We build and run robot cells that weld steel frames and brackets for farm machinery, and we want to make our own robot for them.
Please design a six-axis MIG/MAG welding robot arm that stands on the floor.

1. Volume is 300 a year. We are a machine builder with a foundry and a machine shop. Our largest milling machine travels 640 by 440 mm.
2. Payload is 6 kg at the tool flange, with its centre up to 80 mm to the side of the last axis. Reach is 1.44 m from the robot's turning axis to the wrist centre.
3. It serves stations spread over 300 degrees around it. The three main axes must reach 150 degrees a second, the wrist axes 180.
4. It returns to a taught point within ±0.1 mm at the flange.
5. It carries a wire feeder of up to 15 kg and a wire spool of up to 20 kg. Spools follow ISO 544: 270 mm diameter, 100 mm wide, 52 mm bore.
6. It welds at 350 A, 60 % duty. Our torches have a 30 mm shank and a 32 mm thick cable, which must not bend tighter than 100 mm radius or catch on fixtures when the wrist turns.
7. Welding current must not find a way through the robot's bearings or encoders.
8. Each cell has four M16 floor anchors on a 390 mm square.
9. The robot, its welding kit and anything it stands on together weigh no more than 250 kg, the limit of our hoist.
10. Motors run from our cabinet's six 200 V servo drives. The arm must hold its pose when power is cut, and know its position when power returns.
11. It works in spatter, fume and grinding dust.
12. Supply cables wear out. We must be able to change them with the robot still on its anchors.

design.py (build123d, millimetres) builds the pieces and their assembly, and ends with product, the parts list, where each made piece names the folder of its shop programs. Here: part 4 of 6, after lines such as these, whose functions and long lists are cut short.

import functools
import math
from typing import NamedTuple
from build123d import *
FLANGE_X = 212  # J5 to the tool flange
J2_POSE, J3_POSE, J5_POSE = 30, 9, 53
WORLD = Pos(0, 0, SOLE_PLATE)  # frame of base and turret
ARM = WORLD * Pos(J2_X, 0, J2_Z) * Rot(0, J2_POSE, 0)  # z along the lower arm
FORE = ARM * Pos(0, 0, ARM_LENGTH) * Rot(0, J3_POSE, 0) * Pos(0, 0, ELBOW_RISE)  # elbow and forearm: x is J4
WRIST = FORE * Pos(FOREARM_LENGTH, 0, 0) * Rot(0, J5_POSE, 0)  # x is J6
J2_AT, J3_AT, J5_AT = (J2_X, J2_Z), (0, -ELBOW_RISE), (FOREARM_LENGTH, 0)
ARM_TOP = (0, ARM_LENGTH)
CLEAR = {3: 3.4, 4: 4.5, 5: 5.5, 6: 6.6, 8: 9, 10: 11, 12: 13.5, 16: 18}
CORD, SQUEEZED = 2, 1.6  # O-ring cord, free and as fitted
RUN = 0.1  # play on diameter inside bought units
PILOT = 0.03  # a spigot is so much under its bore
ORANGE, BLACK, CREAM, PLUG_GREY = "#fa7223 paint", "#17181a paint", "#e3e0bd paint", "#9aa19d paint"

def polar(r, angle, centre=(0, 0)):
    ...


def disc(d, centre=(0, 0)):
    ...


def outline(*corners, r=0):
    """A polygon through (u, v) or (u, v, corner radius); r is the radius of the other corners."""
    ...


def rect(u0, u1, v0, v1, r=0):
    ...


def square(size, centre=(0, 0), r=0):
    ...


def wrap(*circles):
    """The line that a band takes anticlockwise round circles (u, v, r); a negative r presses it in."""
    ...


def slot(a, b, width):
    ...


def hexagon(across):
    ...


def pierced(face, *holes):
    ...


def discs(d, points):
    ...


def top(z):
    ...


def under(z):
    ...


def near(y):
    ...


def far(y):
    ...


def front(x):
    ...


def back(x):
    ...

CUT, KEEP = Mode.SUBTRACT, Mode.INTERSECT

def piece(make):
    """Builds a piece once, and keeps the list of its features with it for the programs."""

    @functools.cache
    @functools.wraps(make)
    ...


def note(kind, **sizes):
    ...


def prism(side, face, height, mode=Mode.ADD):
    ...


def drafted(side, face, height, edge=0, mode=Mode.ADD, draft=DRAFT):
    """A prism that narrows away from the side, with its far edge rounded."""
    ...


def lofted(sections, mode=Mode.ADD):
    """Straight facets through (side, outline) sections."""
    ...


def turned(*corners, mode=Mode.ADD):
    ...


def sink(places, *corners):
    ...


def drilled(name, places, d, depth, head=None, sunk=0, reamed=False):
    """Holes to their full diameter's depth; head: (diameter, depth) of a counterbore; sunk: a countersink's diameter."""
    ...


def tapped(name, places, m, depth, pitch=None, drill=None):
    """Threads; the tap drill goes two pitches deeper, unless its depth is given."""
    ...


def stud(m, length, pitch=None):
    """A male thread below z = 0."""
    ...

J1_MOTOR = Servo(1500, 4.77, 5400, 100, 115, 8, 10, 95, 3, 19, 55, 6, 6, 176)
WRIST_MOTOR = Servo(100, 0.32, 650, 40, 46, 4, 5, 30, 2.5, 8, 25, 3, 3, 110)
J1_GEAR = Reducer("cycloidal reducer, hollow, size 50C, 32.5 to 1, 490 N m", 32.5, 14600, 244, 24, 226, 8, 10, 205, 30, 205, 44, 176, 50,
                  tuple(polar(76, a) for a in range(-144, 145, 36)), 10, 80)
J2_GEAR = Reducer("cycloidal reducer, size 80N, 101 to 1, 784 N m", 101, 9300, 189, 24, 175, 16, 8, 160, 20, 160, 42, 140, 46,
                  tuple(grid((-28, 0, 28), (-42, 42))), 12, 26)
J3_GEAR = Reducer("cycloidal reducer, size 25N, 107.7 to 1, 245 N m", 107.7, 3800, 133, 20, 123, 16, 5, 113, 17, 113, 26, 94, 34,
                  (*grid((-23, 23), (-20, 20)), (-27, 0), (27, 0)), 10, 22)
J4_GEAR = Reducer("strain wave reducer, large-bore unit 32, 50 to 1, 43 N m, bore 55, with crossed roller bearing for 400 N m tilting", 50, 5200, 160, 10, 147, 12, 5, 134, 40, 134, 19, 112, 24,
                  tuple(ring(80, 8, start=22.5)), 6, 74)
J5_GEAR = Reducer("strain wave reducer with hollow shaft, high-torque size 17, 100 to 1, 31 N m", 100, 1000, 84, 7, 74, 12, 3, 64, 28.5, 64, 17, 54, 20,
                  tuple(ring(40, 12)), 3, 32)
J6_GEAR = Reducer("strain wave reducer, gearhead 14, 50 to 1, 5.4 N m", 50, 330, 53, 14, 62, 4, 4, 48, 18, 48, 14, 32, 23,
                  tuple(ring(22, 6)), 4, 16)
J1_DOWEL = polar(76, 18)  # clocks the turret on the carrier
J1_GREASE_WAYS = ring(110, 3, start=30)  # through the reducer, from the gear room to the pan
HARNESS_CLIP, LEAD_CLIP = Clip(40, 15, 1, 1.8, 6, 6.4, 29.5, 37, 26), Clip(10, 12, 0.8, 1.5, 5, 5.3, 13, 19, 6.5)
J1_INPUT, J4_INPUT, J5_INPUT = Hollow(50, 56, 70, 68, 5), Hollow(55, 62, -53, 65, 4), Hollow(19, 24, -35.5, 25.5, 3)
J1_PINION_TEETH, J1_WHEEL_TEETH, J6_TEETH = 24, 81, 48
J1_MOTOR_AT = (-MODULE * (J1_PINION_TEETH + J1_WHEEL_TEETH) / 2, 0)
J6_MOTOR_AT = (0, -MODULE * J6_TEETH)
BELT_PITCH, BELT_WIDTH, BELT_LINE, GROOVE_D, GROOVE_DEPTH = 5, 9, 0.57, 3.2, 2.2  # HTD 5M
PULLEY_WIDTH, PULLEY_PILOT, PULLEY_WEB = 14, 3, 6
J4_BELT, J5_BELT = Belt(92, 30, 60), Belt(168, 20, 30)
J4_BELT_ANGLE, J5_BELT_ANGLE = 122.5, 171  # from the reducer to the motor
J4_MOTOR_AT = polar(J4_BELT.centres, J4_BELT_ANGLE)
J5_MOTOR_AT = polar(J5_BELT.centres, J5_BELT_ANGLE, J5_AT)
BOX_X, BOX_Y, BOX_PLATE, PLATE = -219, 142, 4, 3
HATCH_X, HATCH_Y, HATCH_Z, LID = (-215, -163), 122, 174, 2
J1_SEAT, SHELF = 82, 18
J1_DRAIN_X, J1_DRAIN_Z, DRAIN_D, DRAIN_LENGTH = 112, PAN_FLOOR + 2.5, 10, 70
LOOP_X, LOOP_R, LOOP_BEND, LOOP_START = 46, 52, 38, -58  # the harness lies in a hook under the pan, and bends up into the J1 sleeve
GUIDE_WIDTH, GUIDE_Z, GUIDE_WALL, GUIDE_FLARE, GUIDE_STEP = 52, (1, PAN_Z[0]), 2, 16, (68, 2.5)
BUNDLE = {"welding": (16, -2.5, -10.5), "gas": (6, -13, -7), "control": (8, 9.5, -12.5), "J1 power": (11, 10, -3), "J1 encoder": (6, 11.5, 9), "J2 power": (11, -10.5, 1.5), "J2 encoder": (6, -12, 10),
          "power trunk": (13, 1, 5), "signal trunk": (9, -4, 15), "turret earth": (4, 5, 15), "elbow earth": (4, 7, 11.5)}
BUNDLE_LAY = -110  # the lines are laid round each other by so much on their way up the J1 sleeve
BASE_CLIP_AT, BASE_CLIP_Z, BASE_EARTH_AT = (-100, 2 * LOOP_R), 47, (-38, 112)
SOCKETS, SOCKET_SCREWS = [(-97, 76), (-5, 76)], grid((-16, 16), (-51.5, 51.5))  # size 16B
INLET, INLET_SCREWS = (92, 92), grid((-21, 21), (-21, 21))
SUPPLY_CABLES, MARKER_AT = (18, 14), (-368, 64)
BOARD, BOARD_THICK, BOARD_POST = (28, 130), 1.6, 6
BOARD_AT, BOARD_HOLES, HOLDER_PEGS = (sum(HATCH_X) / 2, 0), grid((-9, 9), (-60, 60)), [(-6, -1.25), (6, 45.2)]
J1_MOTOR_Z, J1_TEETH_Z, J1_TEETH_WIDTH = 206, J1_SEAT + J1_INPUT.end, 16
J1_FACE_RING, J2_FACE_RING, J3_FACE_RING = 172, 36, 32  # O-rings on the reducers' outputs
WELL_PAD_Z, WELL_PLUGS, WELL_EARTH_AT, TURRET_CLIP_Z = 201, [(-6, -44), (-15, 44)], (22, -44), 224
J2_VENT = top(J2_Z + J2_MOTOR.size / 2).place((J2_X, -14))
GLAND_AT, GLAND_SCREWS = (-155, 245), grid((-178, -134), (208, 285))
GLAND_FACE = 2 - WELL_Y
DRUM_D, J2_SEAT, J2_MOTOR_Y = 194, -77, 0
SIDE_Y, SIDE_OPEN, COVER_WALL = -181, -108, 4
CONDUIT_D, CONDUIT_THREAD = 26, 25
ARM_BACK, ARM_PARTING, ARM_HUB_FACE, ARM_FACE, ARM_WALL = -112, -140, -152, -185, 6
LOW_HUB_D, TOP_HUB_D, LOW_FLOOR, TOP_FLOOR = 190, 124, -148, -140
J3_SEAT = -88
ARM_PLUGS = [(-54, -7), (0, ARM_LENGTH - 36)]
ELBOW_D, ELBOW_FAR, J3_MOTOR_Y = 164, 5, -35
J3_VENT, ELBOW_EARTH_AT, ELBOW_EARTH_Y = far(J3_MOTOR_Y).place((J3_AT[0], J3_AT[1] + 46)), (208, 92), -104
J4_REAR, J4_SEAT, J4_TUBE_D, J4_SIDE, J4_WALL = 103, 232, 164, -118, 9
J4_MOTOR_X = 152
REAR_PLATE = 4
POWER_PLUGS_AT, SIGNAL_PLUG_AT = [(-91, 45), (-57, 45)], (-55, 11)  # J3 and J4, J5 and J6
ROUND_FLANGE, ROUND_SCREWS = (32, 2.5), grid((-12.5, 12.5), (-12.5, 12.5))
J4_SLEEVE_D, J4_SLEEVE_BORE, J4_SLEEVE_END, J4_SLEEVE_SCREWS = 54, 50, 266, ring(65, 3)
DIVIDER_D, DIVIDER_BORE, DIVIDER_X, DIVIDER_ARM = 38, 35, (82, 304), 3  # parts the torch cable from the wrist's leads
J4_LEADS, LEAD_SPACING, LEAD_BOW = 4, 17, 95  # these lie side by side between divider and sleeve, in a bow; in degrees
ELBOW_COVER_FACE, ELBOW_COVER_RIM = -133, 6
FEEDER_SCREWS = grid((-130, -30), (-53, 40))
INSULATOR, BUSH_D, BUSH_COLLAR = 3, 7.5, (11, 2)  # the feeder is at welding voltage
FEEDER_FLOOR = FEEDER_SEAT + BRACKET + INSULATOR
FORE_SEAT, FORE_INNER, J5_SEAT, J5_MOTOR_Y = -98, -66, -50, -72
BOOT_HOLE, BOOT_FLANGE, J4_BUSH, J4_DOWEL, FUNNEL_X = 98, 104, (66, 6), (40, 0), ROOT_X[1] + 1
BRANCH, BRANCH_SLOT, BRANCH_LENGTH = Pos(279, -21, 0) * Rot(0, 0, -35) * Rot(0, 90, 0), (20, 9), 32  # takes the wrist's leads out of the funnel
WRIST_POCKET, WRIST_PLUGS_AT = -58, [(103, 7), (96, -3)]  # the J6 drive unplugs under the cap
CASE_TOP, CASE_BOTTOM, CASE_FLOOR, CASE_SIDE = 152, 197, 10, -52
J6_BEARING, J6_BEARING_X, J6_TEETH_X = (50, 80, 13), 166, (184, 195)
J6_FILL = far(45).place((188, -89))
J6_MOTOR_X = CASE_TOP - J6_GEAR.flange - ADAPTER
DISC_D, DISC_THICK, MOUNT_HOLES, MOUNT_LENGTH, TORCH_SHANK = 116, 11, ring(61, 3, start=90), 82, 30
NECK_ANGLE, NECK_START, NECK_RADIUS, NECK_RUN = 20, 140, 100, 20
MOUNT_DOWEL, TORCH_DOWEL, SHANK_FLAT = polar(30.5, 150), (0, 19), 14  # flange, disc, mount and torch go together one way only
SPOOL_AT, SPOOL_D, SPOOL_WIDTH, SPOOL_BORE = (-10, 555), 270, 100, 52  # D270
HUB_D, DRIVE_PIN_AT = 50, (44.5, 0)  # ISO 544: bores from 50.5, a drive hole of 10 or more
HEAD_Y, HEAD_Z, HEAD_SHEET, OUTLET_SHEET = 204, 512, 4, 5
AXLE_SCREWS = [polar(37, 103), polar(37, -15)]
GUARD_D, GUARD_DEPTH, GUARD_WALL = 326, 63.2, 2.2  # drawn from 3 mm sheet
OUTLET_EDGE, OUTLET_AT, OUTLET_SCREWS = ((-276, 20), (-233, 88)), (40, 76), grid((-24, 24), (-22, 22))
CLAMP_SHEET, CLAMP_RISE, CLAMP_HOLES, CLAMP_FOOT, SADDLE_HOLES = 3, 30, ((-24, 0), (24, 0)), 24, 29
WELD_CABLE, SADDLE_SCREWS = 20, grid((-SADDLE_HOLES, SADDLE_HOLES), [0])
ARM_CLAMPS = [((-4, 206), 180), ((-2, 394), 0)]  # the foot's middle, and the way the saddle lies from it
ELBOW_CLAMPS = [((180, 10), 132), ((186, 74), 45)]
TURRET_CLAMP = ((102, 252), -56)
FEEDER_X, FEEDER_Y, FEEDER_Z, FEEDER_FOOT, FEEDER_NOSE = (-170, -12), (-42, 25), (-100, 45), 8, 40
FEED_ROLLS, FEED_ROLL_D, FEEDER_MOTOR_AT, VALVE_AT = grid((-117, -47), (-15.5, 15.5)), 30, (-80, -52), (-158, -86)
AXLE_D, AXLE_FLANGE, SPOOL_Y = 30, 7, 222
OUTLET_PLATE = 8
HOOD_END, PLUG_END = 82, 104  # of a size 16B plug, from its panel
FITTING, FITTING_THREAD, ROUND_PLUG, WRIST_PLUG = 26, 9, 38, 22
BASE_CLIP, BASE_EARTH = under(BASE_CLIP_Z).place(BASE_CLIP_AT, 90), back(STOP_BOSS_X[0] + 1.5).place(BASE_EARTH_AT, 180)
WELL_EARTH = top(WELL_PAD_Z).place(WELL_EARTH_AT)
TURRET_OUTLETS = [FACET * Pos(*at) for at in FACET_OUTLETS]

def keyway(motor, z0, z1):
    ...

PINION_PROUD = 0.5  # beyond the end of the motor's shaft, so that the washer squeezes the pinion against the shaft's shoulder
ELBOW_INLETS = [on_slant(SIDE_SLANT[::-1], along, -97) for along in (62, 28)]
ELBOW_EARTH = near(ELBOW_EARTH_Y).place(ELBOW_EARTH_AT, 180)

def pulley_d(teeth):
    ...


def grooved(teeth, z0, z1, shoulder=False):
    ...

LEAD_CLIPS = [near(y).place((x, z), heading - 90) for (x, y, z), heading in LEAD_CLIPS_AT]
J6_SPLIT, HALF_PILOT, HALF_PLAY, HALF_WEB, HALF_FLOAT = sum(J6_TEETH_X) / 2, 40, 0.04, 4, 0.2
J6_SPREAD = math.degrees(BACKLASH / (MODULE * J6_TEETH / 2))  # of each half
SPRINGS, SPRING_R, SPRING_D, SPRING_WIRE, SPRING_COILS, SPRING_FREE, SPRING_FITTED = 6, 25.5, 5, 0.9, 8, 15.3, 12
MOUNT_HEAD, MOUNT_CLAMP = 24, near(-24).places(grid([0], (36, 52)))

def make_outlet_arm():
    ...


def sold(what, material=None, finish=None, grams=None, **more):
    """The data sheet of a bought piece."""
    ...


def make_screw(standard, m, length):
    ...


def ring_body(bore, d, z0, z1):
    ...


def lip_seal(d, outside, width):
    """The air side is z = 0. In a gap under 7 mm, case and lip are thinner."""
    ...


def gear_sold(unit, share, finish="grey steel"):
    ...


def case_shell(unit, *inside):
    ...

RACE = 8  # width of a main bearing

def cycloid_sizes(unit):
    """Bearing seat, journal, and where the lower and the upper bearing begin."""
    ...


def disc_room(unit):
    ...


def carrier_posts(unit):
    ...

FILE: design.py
@piece
def make_output_seal(unit):
    """The reducer's own seal, between case and carrier, over the upper bearing."""
    seat, _, _, high = cycloid_sizes(unit)
    width = unit.nose - high - RACE
    with BuildPart() as seal:
        lip_seal(unit.output_d - PILOT, seat, width)
    sold(f"rotary shaft seal {unit.output_d} x {seat} x {width}, type A, nbr, supplied in the reducer", "rubber", "black rubber", round(seal.part.volume * 0.0019))
    return seal.part


@piece
def make_main_bearing(unit):
    seat, journal, _, _ = cycloid_sizes(unit)
    with BuildPart() as bearing:
        ring_body(journal + RUN, seat, 0, RACE)
    gear_sold(unit, bearing.part.volume * 0.007 / unit.grams, "ground steel")
    return bearing.part


@piece
def make_carrier(unit, port):
    _, journal, low, high = cycloid_sizes(unit)
    (z0, z1), (post, posts), bore, rim = disc_room(unit), carrier_posts(unit), unit.input_d + RUN, unit.output_d - PILOT
    with BuildPart() as carrier:
        turned((bore, low - 3), (rim, low - 3), (rim, low - RUN), (journal, low - RUN), (journal, z0), (bore, z0))
        for at in posts:
            prism(top(z0), disc(post, at), z1 - z0)
        turned((bore, z1), (journal, z1), (journal, high + RACE + RUN), (rim, high + RACE + RUN), (rim, unit.output, 0.5), (bore, unit.output))
        if unit is J1_GEAR:
            prism(under(unit.output), pierced(disc(J1_FACE_RING), disc(J1_FACE_RING - 5.2)), SQUEEZED, CUT)  # O-ring groove, outside the bolts
            drilled("grease ways", top(unit.output).places(J1_GREASE_WAYS), 12, unit.output + unit.depth)
            drilled("through bolts", top(unit.output).places(unit.outputs()), CLEAR[unit.output_screw], unit.output + unit.depth)
            drilled("dowel hole", top(unit.output).places([J1_DOWEL]), 8, 9, reamed=True)
        else:
            tapped("output threads", top(unit.output).places(unit.outputs()), unit.output_screw, 2 * unit.output_screw - 1.5)
            drilled("grease way", top(unit.output).places([port]), 4, unit.output - z1)
    gear_sold(unit, 0.38, "bright steel")
    return carrier.part


@piece
def make_cycloid_disc(unit):
    (z0, z1), (post, posts) = disc_room(unit), carrier_posts(unit)
    with BuildPart() as wheel:
        prism(top(0), pierced(disc(cycloid_sizes(unit)[0] - 6.4), disc(unit.input_d + 2), *discs(post + 3, posts), *discs(12, J1_GREASE_WAYS * (unit is J1_GEAR))), (z1 - z0) / 2 - 0.2)
    gear_sold(unit, 0.08, "ground steel")
    return wheel.part


def keyed_bore(motor, z0, z1):
    prism(top(z0), disc(motor.shaft), z1 - z0, CUT)
    keyway(motor, z0, z1)


@piece
def make_input_gear(unit, motor, flange, length):
    """Keyed on the motor's shaft, whose flange is at z = flange; a screw through it draws it on."""
    start, seat, hub = flange + motor.pilot_height + 3, flange + motor.shaft_length, min(motor.shaft + 14, 2 * motor.shaft)
    step = seat + 1 if seat < 0 else seat + 2
    with BuildPart() as shaft:
        if unit is J6_GEAR:
            ring_body(CLEAR[motor.end_screw], unit.input_d, start, seat + length)
        else:
            turned((CLEAR[motor.end_screw], start), (hub, start, 0.5), (hub, step), (unit.input_d, step), (unit.input_d, seat + length, 0.5), (CLEAR[motor.end_screw], seat + length))
        keyed_bore(motor, start, seat)
    gear_sold(unit, 0.04, "bright steel")
    return shaft.part


@piece
def make_centre_gear():
    shaft = J1_INPUT
    with BuildPart() as tube:
        turned((shaft.bore, -21), (J1_GEAR.input_d, -21), (J1_GEAR.input_d, shaft.end), (shaft.shaft - PILOT, shaft.end), (shaft.shaft - PILOT, shaft.end + 6, 0.5), (shaft.bore, shaft.end + 6, 0.5))
        tapped("wheel screws", top(shaft.end).places(shaft.holes()), shaft.screw, 12)
    gear_sold(J1_GEAR, 0.04, "bright steel")
    return tube.part


def wave_sizes(unit):
    """Seat and journal of the crossed rollers, where they begin, and the floor of the housing."""
    return unit.nose_d - 5, unit.output_d - 6, unit.nose - 4 - RACE, 6 - unit.depth


@piece
def make_wave_housing(unit):
    seat, journal, start, floor = wave_sizes(unit)
    with BuildPart() as housing:
        case_shell(unit, (unit.output_d + 1, unit.nose), (unit.output_d + 1, start + RACE + 1), (seat, start + RACE + 1), (seat, start), (journal + 1, start), (journal + 1, floor),
                   (unit.input_d + RUN, floor), (unit.input_d + RUN, -unit.depth))
    gear_sold(unit, 0.62)
    return housing.part


@piece
def make_wave_bearing(unit):
    seat, journal, _, _ = wave_sizes(unit)
    with BuildPart() as bearing:
        ring_body(journal + RUN, seat, 0, RACE)
    gear_sold(unit, bearing.part.volume * 0.007 / unit.grams, "ground steel")
    return bearing.part


@piece
def make_flexspline(unit, shaft):
    _, journal, start, floor = wave_sizes(unit)
    bore, rim = shaft.shaft + RUN, unit.output_d - PILOT
    with BuildPart() as output:
        turned((bore, unit.output, 0.5), (rim, unit.output, 0.4), (rim, start + RACE + RUN), (journal, start + RACE + RUN), (journal, floor + RUN), (journal - 2, floor + RUN), (journal - 2, start), (bore, start))
        tapped("output threads", top(unit.output).places(unit.outputs()), unit.output_screw, 1.8 * unit.output_screw)
        if unit is J4_GEAR:
            drilled("dowel hole", top(unit.output).places([J4_DOWEL]), 6, 8, reamed=True)
    gear_sold(unit, 0.22, "bright steel")
    return output.part


@piece
def make_wave_generator(unit, shaft):
    _, journal, start, floor = wave_sizes(unit)
    cam, end = journal - 2 - RUN, unit.input_d - PILOT
    with BuildPart() as generator:
        turned((shaft.bore, shaft.end, 0.3), (end, shaft.end, 0.3), (end, floor + RUN), (cam, floor + RUN), (cam, floor + 10), (shaft.shaft, floor + 10), (shaft.shaft, unit.output - 1), (shaft.bore, unit.output - 1))
        tapped("pulley screws", under(shaft.end).places(shaft.holes()), shaft.screw, 2.3 * shaft.screw)
    gear_sold(unit, 0.12, "bright steel")
    return generator.part


@piece
def make_gearhead_housing():
    """Its flange lies behind z = 0, toward the motor, and has a register for the adapter."""
    unit, register = J6_GEAR, WRIST_MOTOR.pilot - PILOT
    with BuildPart() as housing:
        prism(under(0), pierced(square(unit.flange_d, r=5), *discs(CLEAR[unit.screw], unit.holes())), unit.flange)
        turned((0, 0), (unit.spigot - PILOT, 0), (unit.spigot - PILOT, unit.depth, 0.5), (0, unit.depth))
        turned((0, -unit.flange), (register, -unit.flange), (register, -unit.flange - WRIST_MOTOR.pilot_height, 0.5), (0, -unit.flange - WRIST_MOTOR.pilot_height))
        sink([Location()], (0, 20), (unit.output_d + RUN, 20), (unit.output_d + RUN, 14), (40, 14), (40, 8), (unit.output_d + RUN, 8), (unit.output_d + RUN, -8), (unit.input_d + RUN, -8), (unit.input_d + RUN, -20), (0, -20))
    gear_sold(unit, 0.66, "aluminium")
    return housing.part


@piece
def make_gearhead_output():
    unit = J6_GEAR
    rim = unit.output_d - PILOT
    with BuildPart() as output:
        turned((7, unit.output), (rim, unit.output, 0.4), (rim, 14 - RUN), (40 - RUN, 14 - RUN), (40 - RUN, 8 + RUN), (rim, 8 + RUN), (rim, RUN - 8), (unit.input_d + RUN, RUN - 8), (unit.input_d + RUN, 10), (7, 10))
        tapped("output threads", top(unit.output).places(unit.outputs()), unit.output_screw, 7.5)
    gear_sold(unit, 0.3, "bright steel")
    return output.part


# ================================================================ bought: belts and pulleys
PULLEY_HUB, PULLEY_FACE = 7, 11
BELT_BACK, BELT_TOOTH = 1.17, ((0.55, 1.85), (1.25, 1.1), (1.45, 0))  # half a tooth: along the belt, depth below the land


@piece
def make_motor_pulley(belt, motor):
    """Its hub begins on z = 0; the key is on +u, the set screw on +v."""
    d, hub, low = pulley_d(belt.small), motor.shaft + 14, PULLEY_HUB + 1
    high = low + PULLEY_FACE
    with BuildPart() as pulley:
        turned((0, 0), (hub, 0, 0.5), (hub, low - 1), (d + 4, low - 1), (d + 4, low), (d, low), (d, high), (d + 4, high), (d + 4, high + 1), (0, high + 1))
        grooved(belt.small, low, high)
        keyed_bore(motor, 0, high + 1)
        tapped("set screw", [far(hub / 2).place((0, PULLEY_HUB / 2))], 4, 7.5)
    sold(f"timing pulley HTD 5M, {belt.small} teeth, 9 mm belt, bore {motor.shaft}, keyway", "aluminium 6061", "aluminium", round(pulley.part.volume * 0.0027))
    return pulley.part


def along_belt(belt, s, height):
    """The point s along the pitch line, clockwise from the top of the large pulley, and height outside it."""
    (big, little), a = belt.radii, math.radians(belt.slant)
    run = belt.centres * math.cos(a)
    spans = (run, little * (math.pi - 2 * a), run)
    if s < spans[0]:
        return (big + height) * math.sin(a) + s * math.cos(a), (big + height) * math.cos(a) - s * math.sin(a)
    if s < sum(spans[:2]):
        return polar(little + height, math.degrees(math.pi / 2 - a - (s - run) / little), (belt.centres, 0))
    if s < sum(spans):
        s -= sum(spans[:2])
        return belt.centres + (little + height) * math.sin(a) - s * math.cos(a), -(little + height) * math.cos(a) - s * math.sin(a)
    return polar(big + height, math.degrees(a - math.pi / 2 - (s - sum(spans)) / big))


@piece
def make_belt(belt):
    """The large pulley turns about z; the small one lies on +u."""
    tooth = [(-u, depth) for u, depth in BELT_TOOTH[::-1]] + list(BELT_TOOTH)
    length = belt.teeth * BELT_PITCH
    inside = Face(Wire.make_polygon([along_belt(belt, (k * BELT_PITCH + u) % length, 0.03 - BELT_LINE - depth) for k in range(belt.teeth) for u, depth in tooth]))
    with BuildPart() as band:
        prism(top(-BELT_WIDTH / 2), wrap((0, 0, belt.radii[0] + BELT_BACK), (belt.centres, 0, belt.radii[1] + BELT_BACK)), BELT_WIDTH)
        prism(top(-BELT_WIDTH), inside, 2 * BELT_WIDTH, CUT)
    sold(f"timing belt round-tooth 5 mm, {BELT_WIDTH} wide, endless, {length} long, {belt.teeth} teeth", "rubber", "black rubber", round(0.03 * length), flexible=True)
    return band.part


# ================================================================ bought: plugs and cable fittings
POWER_16B = "heavy-duty plug and socket size 16B, frame for four crimp modules to 40 A 500 V, coding pins, with hood and lever"
SIGNAL_16B = "heavy-duty plug and socket size 16B, crimp insert of 40 poles 10 A, screened, with hood and lever"


@piece
def make_plug_housing(what):
    with BuildPart() as housing:
        prism(top(0), pierced(rect(-21.5, 21.5, -56.5, 56.5, 5), *discs(CLEAR[4], SOCKET_SCREWS)), 4)
        prism(top(4), rect(-20.5, 20.5, -44.5, 44.5, 4), 22)
        prism(under(0), rect(-17, 17, -40, 40, 2), 12)  # the insert
    sold(what, "die-cast aluminium", PLUG_GREY, 230)
    return housing.part


@piece
def make_plug_hood(what):
    with BuildPart() as hood:
        lofted([(top(26), rect(-21.5, 21.5, -45, 45, 4)), (top(36), rect(-21.5, 21.5, -45, 45, 4)), (top(HOOD_END), rect(-21.5, 21.5, -37, 37, 4))])
    sold(what, "die-cast aluminium", PLUG_GREY, 260)
    return hood.part


@piece
def make_plug_lever(what):
    with BuildPart() as lever:
        prism(top(14), outline((-28, -47.5, 3), (8, -47.5), (8, -44.5), (-23, -44.5), (-23, 44.5), (8, 44.5), (8, 47.5), (-28, 47.5, 3)), 11)
        for v in (-47.5, 45):
            prism(top(25), rect(-4, 8, v, v + 2.5), 9)
    sold(what, "stainless steel", "#46507e plastic", 35)
    return lever.part


@piece
def make_plug_gland(what):
    with BuildPart() as gland:
        prism(top(HOOD_END), hexagon(29), 6)
        turned((18, HOOD_END + 6), (25, HOOD_END + 6), (25, HOOD_END + 9), (30, HOOD_END + 9, 1), (30, PLUG_END - 4), (22, PLUG_END), (18, PLUG_END))
    sold(what, "brass", "chrome", 55)
    return gland.part


@piece
def make_welding_inlet():
    with BuildPart() as inlet:
        prism(top(0), pierced(square(54, r=6), *discs(CLEAR[4], INLET_SCREWS)), 4)
        turned((0, -12), (35, -12, 1), (35, 0), (42, 0), (42, 38, 2), (34, 38), (34, 56), (24, 78), (0, 78))
    sold("panel connector for a welding package, 350 A, gas and 12 cores, with its plug", "brass and nylon", "black plastic", 380)
    return inlet.part


PACKAGE_PLUG = "insulated panel socket M40 for a welding package, with its plug and screw coupling: 350 A contact for 70 mm2, gas union and 12 signal contacts, IP67"
GLAND_LENGTH, SOCKET_LENGTH, SOCKET_BACK, TERMINAL_DEPTH = 72, 28, 32, 14
TERMINALS = {"welding": (0, -7), "gas": (7, 8), "control": (-6, 8)}  # in the socket's back


@piece
def make_package_socket():
    """Its shroud stands in the turret's junction box, and has a pocket for each line's terminal."""
    with BuildPart() as socket:
        turned((0, -SOCKET_BACK), (36, -SOCKET_BACK, 1), (36, 0), (62, 0), (62, SOCKET_LENGTH, 3), (0, SOCKET_LENGTH))
        tapped("coupling", [Pos(0, 0, SOCKET_LENGTH)], 36, 16, pitch=1.5, drill=16.5)
        stud(40, 13, pitch=1.5)
        for line, at in TERMINALS.items():
            prism(top(-SOCKET_BACK), disc(BUNDLE[line][0] + 0.4, at), TERMINAL_DEPTH, CUT)
    sold(PACKAGE_PLUG, "brass and nylon", "black plastic", 210)
    return socket.part


@piece
def make_package_plug():
    """It bears on the socket at z = 0."""
    length = GLAND_LENGTH - SOCKET_LENGTH
    with BuildPart() as plug:
        turned((0, 0), (48, 0), (48, 4), (54, 4, 2), (54, 24, 3), (32, 32), (26, length), (0, length))
        stud(36, 14, pitch=1.5)
        prism(under(length), disc(WELD_CABLE + 0.4), TERMINAL_DEPTH, CUT)
    sold(PACKAGE_PLUG, "brass and nylon", "black plastic", 170)
    return plug.part


@piece
def make_locknut(m, pitch, across, height):
    with BuildPart() as nut:
        prism(top(0), hexagon(across), height)
        tapped("thread", [Pos(0, 0, height)], m, height, pitch=pitch)
    sold(f"locknut M{m} x {pitch}, brass, nickel-plated", "brass", "nickel", round(nut.part.volume * 0.0085))
    return nut.part


@piece
def make_conduit_fitting():
    with BuildPart() as fitting:
        turned((0, 0), (31, 0), (31, 7), (29, 7), (29, 10), (32, 10, 1), (32, FITTING, 2), (0, FITTING))
        stud(CONDUIT_THREAD, FITTING_THREAD)
        drilled("cable way", [Pos(0, 0, FITTING)], 19, FITTING + FITTING_THREAD, head=(CONDUIT_D + 0.4, 14))
    sold("straight fitting M25 x 1.5 for corrugated conduit of 26 mm, nylon", "pa6", "black plastic", 18)
    return fitting.part


@piece
def make_round_plug(poles, coding):
    """Its crimp insert, 17 across, passes the conduits with its cable and snaps in from behind; coding: the angle of its key."""
    size, flange = ROUND_FLANGE
    with BuildPart() as plug:
        prism(top(0), pierced(square(size, r=3.5), *discs(CLEAR[3], ROUND_SCREWS)), flange)
        turned((0, -10), (17, -10, 0.5), (17, 0), (20, 0), (20, 9), (26, 9, 1), (26, 24, 1), (22, 24), (22, ROUND_PLUG, 2), (0, ROUND_PLUG))
        prism(under(0), disc(2.5, polar(8.5, coding)), 10, CUT)
    sold(f"circular connector M23, {poles}, key at {coding} degrees, flange socket with its plug", "brass", "chrome", 95)
    return plug.part


@piece
def make_wrist_plug(poles, width, height):
    with BuildPart() as plug:
        prism(top(0), rect(-WRIST_PLUG / 2, WRIST_PLUG / 2, -width / 2, width / 2, 1), height)
        prism(top(height), rect(-6, 6, -2, 2), 1.5)  # latch
    sold(f"keyed in-line plug and socket, {poles}, on an adhesive base", "pa6", "white plastic", 3)
    return plug.part


@piece
def make_cable_marker(d):
    """Three rings."""
    with BuildPart() as marker:
        turned((d, -9), *((d + more, z + dz) for z in (-6, 0, 6) for more, dz in ((2, -2.9), (5, -2), (5, 2), (2, 2.9))), (d, 9))
    sold(f"marker sleeve for a {d} mm cable, PVC", "PVC", "white plastic", 3)
    return marker.part


@piece
def make_grommet(hole, wall):
    with BuildPart() as grommet:
        turned((hole - 6, 2, 1), (hole + 5, 2, 1), (hole + 5, 0), (hole, 0), (hole, -wall), (hole + 4, -wall), (hole - 1, -wall - 3), (hole - 6, -wall - 3, 1))
    sold(f"rubber grommet for a {hole} mm hole, {wall} mm panel", "rubber", "black rubber", round(grommet.part.volume * 0.0012))
    return grommet.part


@piece
def make_p_clip(clip):
    loop = (0, clip.centre)
    with BuildPart() as band:
        prism(top(0), outline((0, -clip.width / 2), (clip.end, -clip.width / 2, 0.4 * clip.width), (clip.end, clip.width / 2, 0.4 * clip.width), (0, clip.width / 2)), 2 * clip.band)
        prism(far(-clip.width / 2 - 1.2), disc(2 * clip.centre - 0.2, loop), clip.width + 2.4)
        prism(far(-clip.width), disc(clip.d, loop), 2 * clip.width, CUT)
        drilled("screw hole", clip.screws([Location()], 2 * clip.band), clip.hole, 2 * clip.band)
    sold(f"rubber-lined cable clamp, P-clip to DIN 3016, {clip.d} x {clip.width}, M{clip.screw}", "zinc steel", "zinc steel", clip.grams)
    return band.part


LUG_PALM, LUG_TUBE, LUG_END, TOOTH_WASHER = 1.7, 4.8, 15.75, 0.6


@piece
def make_earth_lug():
    with BuildPart() as lug:
        prism(top(0), pierced(outline((-4.25, -4.25, 4.2), (5, -4.25), (11, -2), (11, 2), (5, 4.25), (-4.25, 4.25, 4.2)), disc(5.3)), LUG_PALM)
        prism(back(LUG_END), disc(LUG_TUBE, (0, LUG_TUBE / 2 + 0.05)), 8)
        prism(back(LUG_END), disc(3.1, (0, LUG_TUBE / 2 + 0.05)), 7, CUT)
    sold("bare ring terminal 4 mm2, M5", "copper, tinned", "tin", 1.5)
    return lug.part


# ================================================================ bought: wire feeder
FEEDER = "four-roll MIG feeder for robots, 24 V 80 W, with encoder and gas valve"


def feeder_outline():
    (x0, x1), (z0, z1) = FEEDER_X, FEEDER_Z
    return outline((x0, z0), (x1 - 22, z0), (x1, -56), (x1, 28), (x1 - 16, z1), (x0 + 15, z1), (x0, 24), r=4)


@piece
def make_feeder_frame():
    (x0, x1), (y0, y1), foot = FEEDER_X, FEEDER_Y, FEEDER_FLOOR
    with BuildPart() as frame:
        prism(far(y0), feeder_outline(), y1 - y0)
        prism(near(9), outline((x0 + 8, -62), (x1 - 12, -62), (x1 - 6, 26), (x1 - 19, 40), (x0 + 18, 40), (x0 + 8, 22), r=5), 60, CUT)
        prism(top(foot), pierced(rect(x0 + 28, x1 - 8, -60, 47, 5), *discs(BUSH_D + 0.2, FEEDER_SCREWS)), FEEDER_FOOT)
        prism(top(foot), rect(x0 + 30, x1 - 28, y0 + 4, y1 - 2, 4), FEEDER_Z[0] - foot)
        prism(back(x0), rect(-24, y1, -88, -26, 4), 16)  # terminal box
        prism(back(x0 - 16), rect(-25, y1, -86, -52, 3), 3)  # its lid, and the heads of the lid's screws
        for y in (-19, y1 - 6):
            prism(back(x0 - 19), disc(7, (y, -66)), 2.5)
        prism(far(-8), rect(-97, -67, -7, 7, 2), 18)  # wire guide
        for x, _ in FEED_ROLLS[::2]:
            prism(far(-2), slot((x - 22, 36), (x + 22, 36), 7), 12)  # pressure arms
        prism(front(x0 - 1), disc(3), x1 - x0 + 2, CUT)
    sold(FEEDER, "die-cast aluminium", "aluminium", 1700)
    return frame.part


@piece
def make_feeder_lid():
    with BuildPart() as lid:
        drafted(near(FEEDER_Y[0]), feeder_outline(), 4, edge=1.5)
    sold(FEEDER, "PC", "clear", 90)
    return lid.part


@piece
def make_feed_roll():
    with BuildPart() as roll:
        turned((0, 0), (FEED_ROLL_D, 0, 0.5), (FEED_ROLL_D, 7.5), (FEED_ROLL_D - 2, 9), (FEED_ROLL_D, 10.5), (FEED_ROLL_D, 16, 0.5), (10, 16), (10, 24), (18, 24), (18, 33, 2), (0, 33))
    sold(FEEDER, "hardened steel", "bright steel", 80)
    return roll.part


@piece
def make_feeder_motor():
    with BuildPart() as motor:
        turned((0, 0), (80, 0), (80, 26, 3), (68, 26), (68, 88, 3), (46, 88), (46, 102, 3), (0, 102))
    sold(FEEDER, "steel and copper", "#8d8f92 paint", 1900)
    return motor.part


@piece
def make_pressure_knob():
    with BuildPart() as knob:
        turned((0, 0), (18, 0), (18, 3), (8, 3), (8, 11), (17, 11, 1), (17, 42, 2), (0, 42))
    sold(FEEDER, "pa6", "dark grey plastic", 25)
    return knob.part


@piece
def make_wire_nipple(d, length):
    with BuildPart() as nipple:
        turned((3, 0), (d, 0), (d, 0.55 * length, 1), (d - 4, 0.55 * length), (d - 4, length, 1), (3, length))
    sold(FEEDER, "brass", "brass", round(nipple.part.volume * 0.0085))
    return nipple.part


@piece
def make_gas_valve():
    with BuildPart() as valve:
        prism(top(0), rect(-18, 18, -16, 14, 3), 38)
    sold(FEEDER, "brass and copper", "chrome", 160)
    return valve.part


@piece
def make_valve_lamp():
    with BuildPart() as lamp:
        turned((0, 0), (11, 0), (11, 8, 2), (0, 8))
    sold(FEEDER, "PC", "#35d070 plastic", 2)
    return lamp.part


@piece
def make_feeder_plug(d, length):
    """The moulded end of a lead: the control plug, the valve's coil, the motor's plug."""
    with BuildPart() as plug:
        turned((0, 0), (d - 3, 0), (d - 3, 3), (d, 3, 0.5), (d, length - 6), (d - 4, length, 1), (0, length))
    sold(FEEDER, "PVC", "black plastic", round(plug.part.volume * 0.002))
    return plug.part


@piece
def make_terminal_boot():
    with BuildPart() as boot:
        drafted(under(0), rect(-22, 22, -13, 13, 6), 46, edge=4, draft=2)
    sold(FEEDER, "PVC", "#e0323c plastic", 30)
    return boot.part


# ================================================================ bought: torch and spool
TORCH = "air-cooled MIG robot torch 350 A, with shock sensor 24 V"
TORCH_RINGS = {  # from the end of the mount: corners of the section, material, finish, grams
    "connector": ([(TORCH_SHANK - 0.05, -MOUNT_LENGTH - 3, 1), (TORCH_SHANK - 0.05, 0), (42, 0, 1), (42, 22, 1)], "brass", "brass", 480),
    "sensor": ([(38, 22), (38, 27), (44, 27, 1), (44, 64, 1)], "aluminium", "aluminium", 240),
    "bellows": ([(42, 64), (44, 67), (42, 70), (35, 73), (35, 76), (40, 79), (40, 84), (33, 89)], "rubber", "black rubber", 30),
    "nut": ([(27, 89), (27, 96), (33, 96, 1), (33, 116, 2)], "brass", "brass", 140),
}
NECK_END = Pos(0, NECK_RADIUS, NECK_START) * Rot(-NECK_ANGLE, 0, 0) * Pos(0, -NECK_RADIUS, NECK_RUN)
TIP_HOLDER, NOZZLE, WIRE_WAY = 18, 40, 4
TORCH_NIPPLES = {"connector": (13, 31), "nut": (107, 25)}  # for the leads: from the mount, and from the axis


@piece
def make_torch_ring(name):
    corners, material, finish, grams = TORCH_RINGS[name]
    with BuildPart() as part:
        turned((WIRE_WAY, corners[0][1]), *corners, (WIRE_WAY, corners[-1][1]))
        if name == "connector":  # a slot for the mount's dowel, and a flat for its set screws
            prism(top(0), slot(TORCH_DOWEL, (0, TORCH_SHANK), 4.02), 5, CUT)
            prism(near(-SHANK_FLAT), rect(-10, 10, MOUNT_HEAD + 8 - MOUNT_LENGTH, -24), 2, CUT)
        if name in TORCH_NIPPLES:
            prism(near(-12), hexagon(10).moved(Pos(0, TORCH_NIPPLES[name][0])), TORCH_NIPPLES[name][1] - 12)
    sold(TORCH, material, finish, grams)
    return part.part


@piece
def make_swan_neck():
    start, section = TORCH_RINGS["nut"][0][-1][1], pierced(disc(15), disc(WIRE_WAY))
    with BuildPart() as neck:
        prism(top(start), section, NECK_START - start)
        add(Solid.revolve(top(NECK_START).lay(section), NECK_ANGLE, Axis((0, NECK_RADIUS, NECK_START), (-1, 0, 0))))
        add(Solid.extrude(section, (0, 0, -NECK_RUN)).moved(NECK_END))
    sold(TORCH, "copper", "black plastic", 110)
    return neck.part


@piece
def make_tip_holder():
    with BuildPart() as holder:
        turned((WIRE_WAY, 0), (18, 0, 1), (18, TIP_HOLDER), (10, TIP_HOLDER), (8, TIP_HOLDER + 14), (6, TIP_HOLDER + NOZZLE - 2, 1), (1.4, TIP_HOLDER + NOZZLE - 2), (1.4, TIP_HOLDER), (WIRE_WAY, TIP_HOLDER))
    sold(TORCH, "brass", "brass", 45)
    return holder.part


@piece
def make_gas_nozzle():
    with BuildPart() as nozzle:
        turned((15, 0), (20, 0, 0.5), (20, NOZZLE - 12), (16, NOZZLE), (13, NOZZLE), (15, NOZZLE - 12))
    sold(TORCH, "copper", "nickel", 40)
    return nozzle.part


SPOOL_HUB, AXLE_Y = "spool hub 50 mm with drive pin, for spools to ISO 544, 20 kg, with friction brake", HEAD_Y + OUTLET_SHEET + GUARD_WALL
AXLE_LENGTH, SPOOL_START = 2 * (GUARD_DEPTH - GUARD_WALL), SPOOL_Y - AXLE_Y


@piece
def make_spool_axle():
    with BuildPart() as axle:
        turned((0, 0), (90, 0), (90, AXLE_FLANGE + 1, 1), (AXLE_D, AXLE_FLANGE + 1), (AXLE_D, AXLE_LENGTH - 3), (40, AXLE_LENGTH - 3), (40, AXLE_LENGTH, 0.5), (0, AXLE_LENGTH))
        tapped("ends", [under(0).place(), top(AXLE_LENGTH).place()], 10, 24)
        tapped("flange screws", under(0).places([(u, -v) for u, v in AXLE_SCREWS]), 6, AXLE_FLANGE + 1)
    sold(SPOOL_HUB, "steel", "zinc steel", 900)
    return axle.part


@piece
def make_spool_hub():
    low, high, bore = AXLE_FLANGE + 1, AXLE_LENGTH - 3, AXLE_D + 0.2
    with BuildPart() as hub:
        turned((bore, low), (64, low), (64, low + 1), (102, low + 1), (102, SPOOL_START), (HUB_D, SPOOL_START), (HUB_D, SPOOL_START + SPOOL_WIDTH - 1, 0.8), (48, SPOOL_START + SPOOL_WIDTH - 1),
               (48, high, 0.6), (bore, high))
        drafted(top(SPOOL_START), disc(9.5, DRIVE_PIN_AT), 15, edge=1.5)
        note("stud", m=48, pitch=2, depth=high - SPOOL_START - SPOOL_WIDTH + 1, at=high)
    sold(SPOOL_HUB, "pa6", "black plastic", 170)
    return hub.part


@piece
def make_spool_nut():
    with BuildPart() as nut:
        prism(top(0), hexagon(68), 7)
        tapped("thread", [Pos(0, 0, 7)], 48, 7, pitch=2)
    sold("spool nut M48 x 2, nylon", "pa6", "black plastic", 18)
    return nut.part


SPOOL, COIL_D, CORE_D, CHEEK = "welding wire 1.2 mm on a D270 spool, part used", 236, 150, 6

@piece
def make_spool():
    with BuildPart() as spool:
        turned((SPOOL_BORE, 0, 1), (SPOOL_D, 0, 1), (SPOOL_D, CHEEK), (CORE_D, CHEEK), (CORE_D, SPOOL_WIDTH - CHEEK), (SPOOL_D, SPOOL_WIDTH - CHEEK), (SPOOL_D, SPOOL_WIDTH, 1), (SPOOL_BORE, SPOOL_WIDTH, 1))
        bay = outline(polar(62, -9), polar(127, -11), polar(127, 11), polar(62, 9), r=3)
        for side in (top(0), under(SPOOL_WIDTH)):  # between the ribs of the cheeks
            add([Solid.extrude(side.lay(bay), side.normal * 2.5).rotate(Axis.Z, angle) for angle in range(0, 360, 24)], mode=CUT)
        drilled("drive hole", under(0).places([DRIVE_PIN_AT]), 11, 18)
    sold(SPOOL, "PS", "#4a2f2b plastic", 600)
    return spool.part


@piece
def make_wire_coil():
    with BuildPart() as coil:
        ring_body(CORE_D, COIL_D, CHEEK, SPOOL_WIDTH - CHEEK)
    sold(SPOOL, "copper-coated steel", "copper", 10000)
    return coil.part


WIRE_OUTLET = "insulated outlet with quick coupling for a liner conduit"


@piece
def make_outlet_plate():
    with BuildPart() as plate:
        prism(top(0), pierced(rect(-33, 33, -31, 31, 3), disc(6), *discs(CLEAR[5], OUTLET_SCREWS)), OUTLET_PLATE)
        turned((6, OUTLET_PLATE), (26, OUTLET_PLATE), (22, OUTLET_PLATE + 8), (6, OUTLET_PLATE + 8))
    sold(WIRE_OUTLET, "pa6", "black plastic", 45)
    return plate.part


@piece
def make_outlet_coupling():
    with BuildPart() as coupling:
        prism(top(0), pierced(hexagon(17), disc(6)), 8)
        turned((6, 8), (15, 8), (15, 16), (20, 16, 1), (20, 44, 1.5), (11, 44), (11, 24), (6, 24))
    sold(WIRE_OUTLET, "brass", "chrome", 70)
    return coupling.part


# ================================================================ where the units sit
FRAMES = {"base": WORLD, "J1 input": WORLD, "J1 rotor": WORLD, "turret": WORLD, "J2 rotor": WORLD, "spool": WORLD, "arm": ARM,
          "elbow": FORE, "J3 rotor": FORE, "J4 input": FORE, "J4 rotor": FORE, "forearm": FORE, "J5 input": FORE, "J5 rotor": FORE,
          "wrist": WRIST, "J6 pinion": WRIST, "J6 rotor": WRIST, "flange": WRIST}
HERE = [Location()]


def on(side, points):
    return [side.place(p) for p in points]


def at(place, points, z=0, over=False):
    """Places in a unit's own frame; over: facing its -z."""
    return [place * Pos(u, v, z) * Rot(180 * over, 0, 0) for u, v in points]


def lifted(place, z, over=False):
    return at(place, [(0, 0)], z, over)


J1_UNIT, J2_UNIT, J3_UNIT = top(J1_SEAT).place(), near(J2_SEAT).place(J2_AT), near(J3_SEAT).place(J3_AT)
J2_OUTPUT, J3_OUTPUT = near(J2_SEAT).place(), near(J3_SEAT).place(ARM_TOP)
J4_UNIT, J5_UNIT, J5_OUTPUT = front(J4_SEAT).place(), far(J5_SEAT).place(J5_AT), far(J5_SEAT).place()
J6_UNIT = front(CASE_TOP).place(J6_MOTOR_AT)
J6_MESH, J6_HALF_MESH = (Rot(0, 0, 180 / J6_TEETH + way * J6_SPREAD) for way in (-1, 1))
J6_SPRINGS = [front(J6_SPLIT).place(J6_MOTOR_AT) * J6_MESH * Rot(0, 0, k * 360 / SPRINGS) * far(-SPRING_FITTED / 2).place((SPRING_R, 0)) for k in range(SPRINGS)]
J1_SHAFT = under(J1_MOTOR_Z).place(J1_MOTOR_AT)
J1_DRIVE, J2_DRIVE, J3_DRIVE = J1_SHAFT * Rot(0, 0, -90), near(J2_MOTOR_Y).place(J2_AT), near(J3_MOTOR_Y).place(J3_AT, 90)
J4_DRIVE, J5_DRIVE, J6_DRIVE = front(J4_MOTOR_X).place(J4_MOTOR_AT), near(J5_MOTOR_Y).place(J5_MOTOR_AT, 180), front(J6_MOTOR_X).place(J6_MOTOR_AT, 90)
J1_PINION = top(J1_MOTOR_Z - J1_MOTOR.shaft_length - PINION_PROUD).place(J1_MOTOR_AT)
DRAW = {J2_GEAR: 43, J3_GEAR: 23, J6_GEAR: 6}  # of an input gear, beyond the end of the motor's shaft
BELT_OUT = 5.5  # a belt's middle, from the end of the reducer's input

J4_PULLEY = back(J4_SEAT + J4_INPUT.end).place(turn=-J4_BELT_ANGLE - J4_BELT.phases()[0])
J5_PULLEY = near(J5_SEAT + J5_INPUT.end).place(J5_AT, J5_BELT_ANGLE + J5_BELT.phases()[0])
J4_SHAFT = front(J4_MOTOR_X).place(J4_MOTOR_AT, J4_BELT_ANGLE + J4_BELT.phases()[1])
J5_SHAFT = near(J5_MOTOR_Y).place(J5_MOTOR_AT, J5_BELT_ANGLE + J5_BELT.phases()[1])
PULLEY_MIDDLE = PULLEY_HUB + 1 + PULLEY_FACE / 2
J4_SMALL = J4_SHAFT * Pos(0, 0, J4_PULLEY.position.X - BELT_OUT - PULLEY_MIDDLE - J4_MOTOR_X)
J5_SMALL = J5_SHAFT * Pos(0, 0, J5_MOTOR_Y - J5_PULLEY.position.Y + BELT_OUT - 0.5 - PULLEY_MIDDLE)

PANEL = back(BOX_X - BOX_PLATE)
PLUG_PLACES, INLET_PLACE = on(PANEL, SOCKETS), PANEL.place(INLET)
BOARD_PLACE = under(HATCH_Z + LID - BOARD_POST).place(BOARD_AT)
GLAND_PLACE = near(GLAND_FACE - PLATE).place(GLAND_AT)
REAR = back(J4_REAR - REAR_PLATE)
ROUND_PLUGS, SIGNAL_PLUG = on(REAR, POWER_PLUGS_AT), REAR.place(SIGNAL_PLUG_AT)
WRIST_PLUGS = [far(WRIST_POCKET).place(p, 35) for p in WRIST_PLUGS_AT]
DRAIN = front(J1_DRAIN_X).place((0, J1_DRAIN_Z))
MARKERS = [Pos(MARKER_AT[0], y, MARKER_AT[1]) * Rot(0, -120, 0) for y, _ in SOCKETS]
CLAMPS = {"turret": [near(SIDE_Y).place(*TURRET_CLAMP)], "arm": [near(ARM_FACE).place(*c) for c in ARM_CLAMPS], "elbow": [near(ELBOW_COVER_FACE).place(*c) for c in ELBOW_CLAMPS]}
SADDLES = {body: [place * Pos(0, CLAMP_FOOT, CLAMP_RISE) for place in places] for body, places in CLAMPS.items()}
MOUNT = front(FLANGE_X + DISC_THICK).place()
TORCH_PLACE = MOUNT * Pos(0, 0, MOUNT_LENGTH)
AXLE = far(AXLE_Y).place(SPOOL_AT)
OUTLET_ARM = near(HEAD_Y + OUTLET_SHEET).place(SPOOL_AT)
EARTHS = {"base": BASE_EARTH, "turret": WELL_EARTH, "elbow": ELBOW_EARTH}
# J1 is filled from above, and drained from its pan through the base's front. J2 and J3 have a port on each side of the gearing; J6 takes a few grams; J4 and J5 are greased for life.
GREASE_PORTS = {"base": lifted(DRAIN, DRAIN_LENGTH), "turret": [*on(top(WELL_PAD_Z), WELL_PLUGS), J2_VENT], "arm": [near(floor).place(p) for p, floor in zip(ARM_PLUGS, (LOW_FLOOR, TOP_FLOOR))],
                "elbow": [J3_VENT], "wrist": [J6_FILL]}
WIRE_NIPPLE, VALVE = back(FEEDER_X[0]).place(), far(FEEDER_Y[1]).place(VALVE_AT)
CONTROL_PLUG, VALVE_COIL, FEEDER_PLUG = back(VALVE_AT[0] - 18).place((53, -79)), under(VALVE_AT[1] - 14).place((-152, 60)), 28


def outlet():
    return OUTLET_ARM * next(f["place"] for f in make_outlet_arm().features if f["kind"] == "outlet")


def set_screw(pulley, motor):
    return [pulley * far(motor.shaft / 2 + 5 - 0.01).place((0, PULLEY_HUB / 2))]


# ================================================================ the parts list
IRON, DUCTILE, A356, ALLOY, STEEL, GEAR_STEEL = "cast iron", "ductile iron", "aluminium A356", "aluminium 6061-T6", "mild steel S235", "case-hardening steel 16MnCr5"
POM, ZINC, DARK, BRIGHT = "acetal (POM)", "zinc steel", "blackened steel", "bright steel"
PIECES, BODIES, COPIES = {}, {body: [] for body in FRAMES}, {}


def threads_of(part):
    found = []
    for f in part.features:
        places = f["places"] if f["kind"] == "tapped" else [Pos(0, 0, f.get("at", 0))] if f["kind"] == "stud" else []
        found += [{"male": f["kind"] == "stud", "d": f["m"], "pitch": f["pitch"], "from": xyz(p.position), "to": xyz((p * Pos(0, 0, -f["depth"])).position)} for p in places]
    return found


def xyz(vector):
    return [round(v, 4) for v in vector]


def fit(name, body, part, places=HERE, material=None, finish=None):
    """Enters a piece in the parts list, and gives its copies in their places."""
    sheets = [f["entry"] for f in part.features if f["kind"] == "sold"]
    entry = dict(sheets[0]) if sheets else {"folder": name.lower().replace(" ", "_"), "material": material}
    if "grams" in entry and threads_of(part):
        entry["threads"] = threads_of(part)
    PIECES[name] = entry | ({"finish": finish} if finish else {})
    placed = [FRAMES[body] * place for place in places]
    for place in placed:
        COPIES.setdefault(name, []).append(place)
        BODIES[body].append(f"{name}-{len(COPIES[name])}")
    return [place * part for place in placed]


def screws(name, body, standard, m, length, places, finish=DARK):
    return fit(name, body, make_screw(standard, m, length), places, finish=finish)


def discs_of(unit, place):
    z0, z1 = disc_room(unit)
    return lifted(place, z0) + lifted(place, (z0 + z1) / 2 + 0.2)


def bearings_of(unit, place):
    return [place * Pos(0, 0, z) for z in cycloid_sizes(unit)[2:]]


def seated(place, depth):
    """An O-ring behind a spigot of that depth."""
    return lifted(place, -depth - SQUEEZED / 2)


def pilot_ring(place, motor):
    return lifted(place, motor.pilot_height + SQUEEZED / 2)


def flange_screws(place, motor):
    return at(place, motor.holes(), -motor.flange, over=True)


def pulley_screws(place, shaft, flange=0):
    return at(place, shaft.holes(), PULLEY_WEB + flange)


# ================================================================ joints and drives
def hinge(name, parent, child, place, turns=None, **more):
    """About the z of a place in the child's frame."""
    place = FRAMES[child] * place
    return {"name": name, "type": "hinge", "on": parent, "moves": child, "at": xyz(place.position), "axis": xyz(Plane(place).z_dir), **({"range": turns} if turns else {}), **more}


def about(low, high, pose):
    return [low - pose, high - pose]


# The ranges are the controller's. Beyond them each main axis has a buffered stop both ways: J1 at 171 (its pin bends up to 14 further), J2 at -78 and 158, J3 at 83. At J5 the castings meet at about 145;
# J4 and J6 have software limits only. Buffers, and J1's pin and sleeve, are renewed after a crash.
JOINTS = [
    hinge("J1", "base", "turret", J1_UNIT, [-170, 170]),
    hinge("J2", "turret", "arm", far(J2_SEAT).place(), about(-75, 155, J2_POSE)),
    hinge("J3", "arm", "elbow", far(J3_SEAT).place(J3_AT), about(-80, 80, J3_POSE)),
    hinge("J4", "elbow", "forearm", J4_UNIT, [-150, 150]),
    hinge("J5", "forearm", "wrist", J5_OUTPUT, about(-120, 105, J5_POSE)),  # beyond -123 the torch cable would bend tighter than 100 mm
    hinge("J6", "wrist", "flange", front(J6_BEARING_X).place(), [-220, 220]),
    hinge("J1 input", "turret", "J1 input", J1_UNIT),
    hinge("J1 rotor", "turret", "J1 rotor", top(J1_MOTOR_Z).place(J1_MOTOR_AT)),
    hinge("J2 rotor", "turret", "J2 rotor", far(J2_MOTOR_Y).place(J2_AT)),
    hinge("J3 rotor", "elbow", "J3 rotor", far(J3_MOTOR_Y).place(J3_AT)),
    hinge("J4 input", "elbow", "J4 input", J4_UNIT),
    hinge("J4 rotor", "elbow", "J4 rotor", J4_DRIVE),
    hinge("J5 input", "forearm", "J5 input", J5_UNIT),
    hinge("J5 rotor", "forearm", "J5 rotor", far(J5_MOTOR_Y).place(J5_MOTOR_AT)),
    hinge("J6 pinion", "wrist", "J6 pinion", J6_UNIT),
    hinge("J6 rotor", "wrist", "J6 rotor", J6_DRIVE),
    hinge("spool", "turret", "spool", AXLE, holds_by=["Spool hub-1", "Spool axle-1"]),
]
COUPLES = [
    {"follows": "J1 input", "drive": "J1", "ratio": J1_GEAR.ratio - 1, "between": ["J1 centre gear-1", "J1 carrier-1"], "unit": True},  # the motor rides on the output
    {"follows": "J1 rotor", "drive": "J1 input", "ratio": -J1_WHEEL_TEETH / J1_PINION_TEETH, "between": ["J1 pinion-1", "J1 wheel-1"]},
    {"follows": "J2 rotor", "drive": "J2", "ratio": J2_GEAR.ratio, "between": ["J2 input gear-1", "J2 carrier-1"], "unit": True},
    {"follows": "J3 rotor", "drive": "J3", "ratio": -J3_GEAR.ratio, "between": ["J3 input gear-1", "J3 carrier-1"], "unit": True},
    {"follows": "J4 input", "drive": "J4", "ratio": -J4_GEAR.ratio, "between": ["J4 wave generator-1", "J4 flexspline-1"], "unit": True},
    {"follows": "J4 rotor", "drive": "J4 input", "between": ["J4 motor pulley-1", "J4 input pulley-1"], "belt": "J4 belt-1"},
    {"follows": "J5 input", "drive": "J5", "ratio": -J5_GEAR.ratio, "between": ["J5 wave generator-1", "J5 flexspline-1"], "unit": True},
    {"follows": "J5 rotor", "drive": "J5 input", "between": ["J5 motor pulley-1", "J5 input pulley-1"], "belt": "J5 belt-1"},
    {"follows": "J6 pinion", "drive": "J6", "ratio": -1, "between": ["J6 pinion-1", "Spindle-1"]},
    {"follows": "J6 rotor", "drive": "J6 pinion", "ratio": -J6_GEAR.ratio, "between": ["J6 input gear-1", "J6 gearhead output-1"], "unit": True},
]
# Rated: motor torque x ratio x efficiency (0.8 cycloidal, 0.7 strain wave). Peak: three times that at most. Neither is more than the reducer bears.
DRIVES = [{"joint": joint, "by": [f"{joint} stator-1", f"{joint} rotor-1"], "rated": rated, "peak": peak, "speed": speed, "brake": True}
          for joint, rated, peak, speed in (("J1", 400, 1000, 171), ("J2", 772, 1500, 171), ("J3", 205, 612, 171), ("J4", 40, 92, 294), ("J5", 31, 70, 206), ("J6", 5.4, 18, 520))]
SHOW = [
    {"move": {"J1": 35, "J2": -28, "J3": -12, "J5": 10}, "seconds": 1.1},
    {"move": {"J1": 45, "J2": 12, "J3": -4, "J4": 50, "J5": -20, "J6": -110}, "seconds": 1.2},
    {"move": {"J1": -25, "J2": 12, "J3": -4, "J4": -50, "J5": -20, "J6": 115}, "seconds": 2.6, "steady": True},
    {"move": {"J1": 0, "J2": 0, "J3": 0, "J4": 0, "J5": 0, "J6": 0}, "seconds": 1.1},
]


# ================================================================ cables
def way(body, *points):
    """Points of a cable's way in a body's frame: (x, y, z), or ((x, y, z), direction)."""
    frame, out = FRAMES[body], []
    for p in points:
        point, direction = p if len(p) == 2 else (p, None)
        out.append((body, (frame * Pos(*point)).position, direction and (frame * Pos(*direction)).position - frame.position))
    return out


def port(body, place, z=0, sense=1, off=(0, 0), along=(0, 0, 1)):
    """A point on the axis of a plug, gland or clamp; the cable runs with that axis, or against it."""
    place = FRAMES[body] * place * Pos(*off, z)
    return [(body, place.position, ((place * Pos(*along)).position - place.position) * sense)]


def socket(body, place, motor, index, hand=-1):
    point, direction = motor.sockets(hand)[index]
    return port(body, place * Pos(*point), sense=-1, along=direction)


def cable(d, points, finish="black rubber"):
    through = []
    for k, (body, point, direction) in enumerate(points):
        if not direction:
            steps = [(b[1] - a[1]).normalized() for a, b in zip(points[max(k - 1, 0):k + 1], points[max(k - 1, 0) + 1:k + 2])]
            direction = sum(steps, Vector())
        through.append([body, xyz(point), xyz(direction.normalized())])
    return {"d": d, "finish": finish, "through": through}


EARTH = "#9fc23a plastic"
UP, DOWN, AHEAD, BACK, LEFT, RIGHT = (0, 0, 1), (0, 0, -1), (1, 0, 0), (-1, 0, 0), (0, 1, 0), (0, -1, 0)


def riser(line, plug, off, gathered, onward, finish="black rubber"):
    """From the back of a plug to the clip in the base, through the guide and up the J1 sleeve to the clip on the turret. Loose over 0.48 m or more between the clips, it twists 355 degrees a metre at most."""
    d, x, y = BUNDLE[line]
    clip_x, clip_z, loop_z = BASE_CLIP_AT[0], BASE_CLIP_Z - HARNESS_CLIP.centre, sum(GUIDE_Z) / 2
    foot, head, steps = loop_z + LOOP_BEND, TURRET_CLIP_Z - 16, 4

    def laid(share, z):
        return *polar(math.hypot(x, y), math.degrees(math.atan2(y, x)) + share * BUNDLE_LAY), z

    straight = [((along, 2 * LOOP_R - y, z + x), AHEAD) for along, z in ((clip_x - 8, clip_z), (clip_x + 8, clip_z), (LOOP_START, loop_z))]
    hooked = [((*polar(LOOP_R - y, heading + 90, (LOOP_X, LOOP_R)), loop_z + x), (*polar(1, heading), 0)) for heading in (0, -90, -180)]
    rising = [((LOOP_BEND, y, loop_z + x), BACK), (laid(0, foot), UP), *(laid(k / steps, foot + (head - foot) * k / steps) for k in range(1, steps))]
    return cable(d, port("base", plug, -12, -1, off) + way("base", *gathered, *straight, *hooked, *rising)
                 + way("turret", (laid(1, head), UP), (laid(1, TURRET_CLIP_Z + 6), UP)) + onward, finish)


def lug(body):
    return port(body, EARTHS[body], TOOTH_WASHER + LUG_TUBE / 2, -1, off=(LUG_END, 0), along=AHEAD)


def clamp(body, index, sense=1):
    return port(body, SADDLES[body][index], WELD_CABLE / 2, sense, along=LEFT)


def lead_clip(index, side):
    return [p for end in (-4, 4) for p in port("forearm", LEAD_CLIPS[index], LEAD_CLIP.centre, off=(-2.5 * side, end), along=LEFT)]


def terminal(line):
    """Current, gas and control end in the back of the turret's socket; from its plug they go on as one coaxial package."""
    return [p for z in (0, TERMINAL_DEPTH) for p in port("turret", GLAND_PLACE, z - SOCKET_BACK, off=TERMINALS[line])]


def conduit(k, off=(0, 0)):
    """From the side cover's facet round the outside of the lower arm, and through it to the elbow."""
    x = 30 * k - 14
    return (port("turret", TURRET_OUTLETS[k], FITTING - 14, off=off) + port("turret", TURRET_OUTLETS[k], FITTING, off=off)
            + way("turret", *(((136, -246, 350), (196, -250, 420)), ((173, -213, 343), (233, -214, 413)))[k])
            + way("arm", ((12, -216, 60), (49, -202, 66))[k], (x + 4, -168, 118), ((x, -150, 190), UP), ((x, -150, 440), UP), (x + 12, -164 - 5 * k, 505))
            + way("elbow", (52 + 18 * k, -172, -176 - 24 * k), (84 + 26 * k, -134, -96 - 18 * k)) + port("elbow", ELBOW_INLETS[k], FITTING, -1, off) + port("elbow", ELBOW_INLETS[k], FITTING - 14, -1, off))


def trunk(k, off=(0, 0)):
    return port("turret", TURRET_OUTLETS[k], -FITTING_THREAD, off=off) + conduit(k, off) + port("elbow", ELBOW_INLETS[k], -FITTING_THREAD, -1, off)


def through_j4(lane):
    """Between the J4 sleeve and the divider, and out by the funnel's branch. The bow holds 18 mm of slack; J4's 150 degrees take 9."""
    across, r = lane - (J4_LEADS - 1) / 2, (J4_SLEEVE_BORE + DIVIDER_D) / 4
    start, end, steps = DIVIDER_X[0] + 12, J4_SLEEVE_END + 4, 8
    points = way("elbow", ((DIVIDER_X[0], *polar(r + 1, 180 + across * LEAD_SPACING)), AHEAD))
    for k in range(steps + 1):
        phase = 2 * math.pi * k / steps
        angle = 180 + across * LEAD_SPACING + LEAD_BOW * (1 - math.cos(phase)) / 2
        slope = r * math.radians(LEAD_BOW) * math.pi * math.sin(phase) / (end - start)
        points += way("elbow" if k < steps - 2 else "forearm", ((start + (end - start) * k / steps, *polar(r, angle)), (1, *polar(slope, angle + 90))))
    return points + [p for z in (BRANCH_LENGTH / 2, BRANCH_LENGTH) for p in port("forearm", BRANCH, z, off=(across * BRANCH_SLOT[0] / (J4_LEADS - 1), 0))]
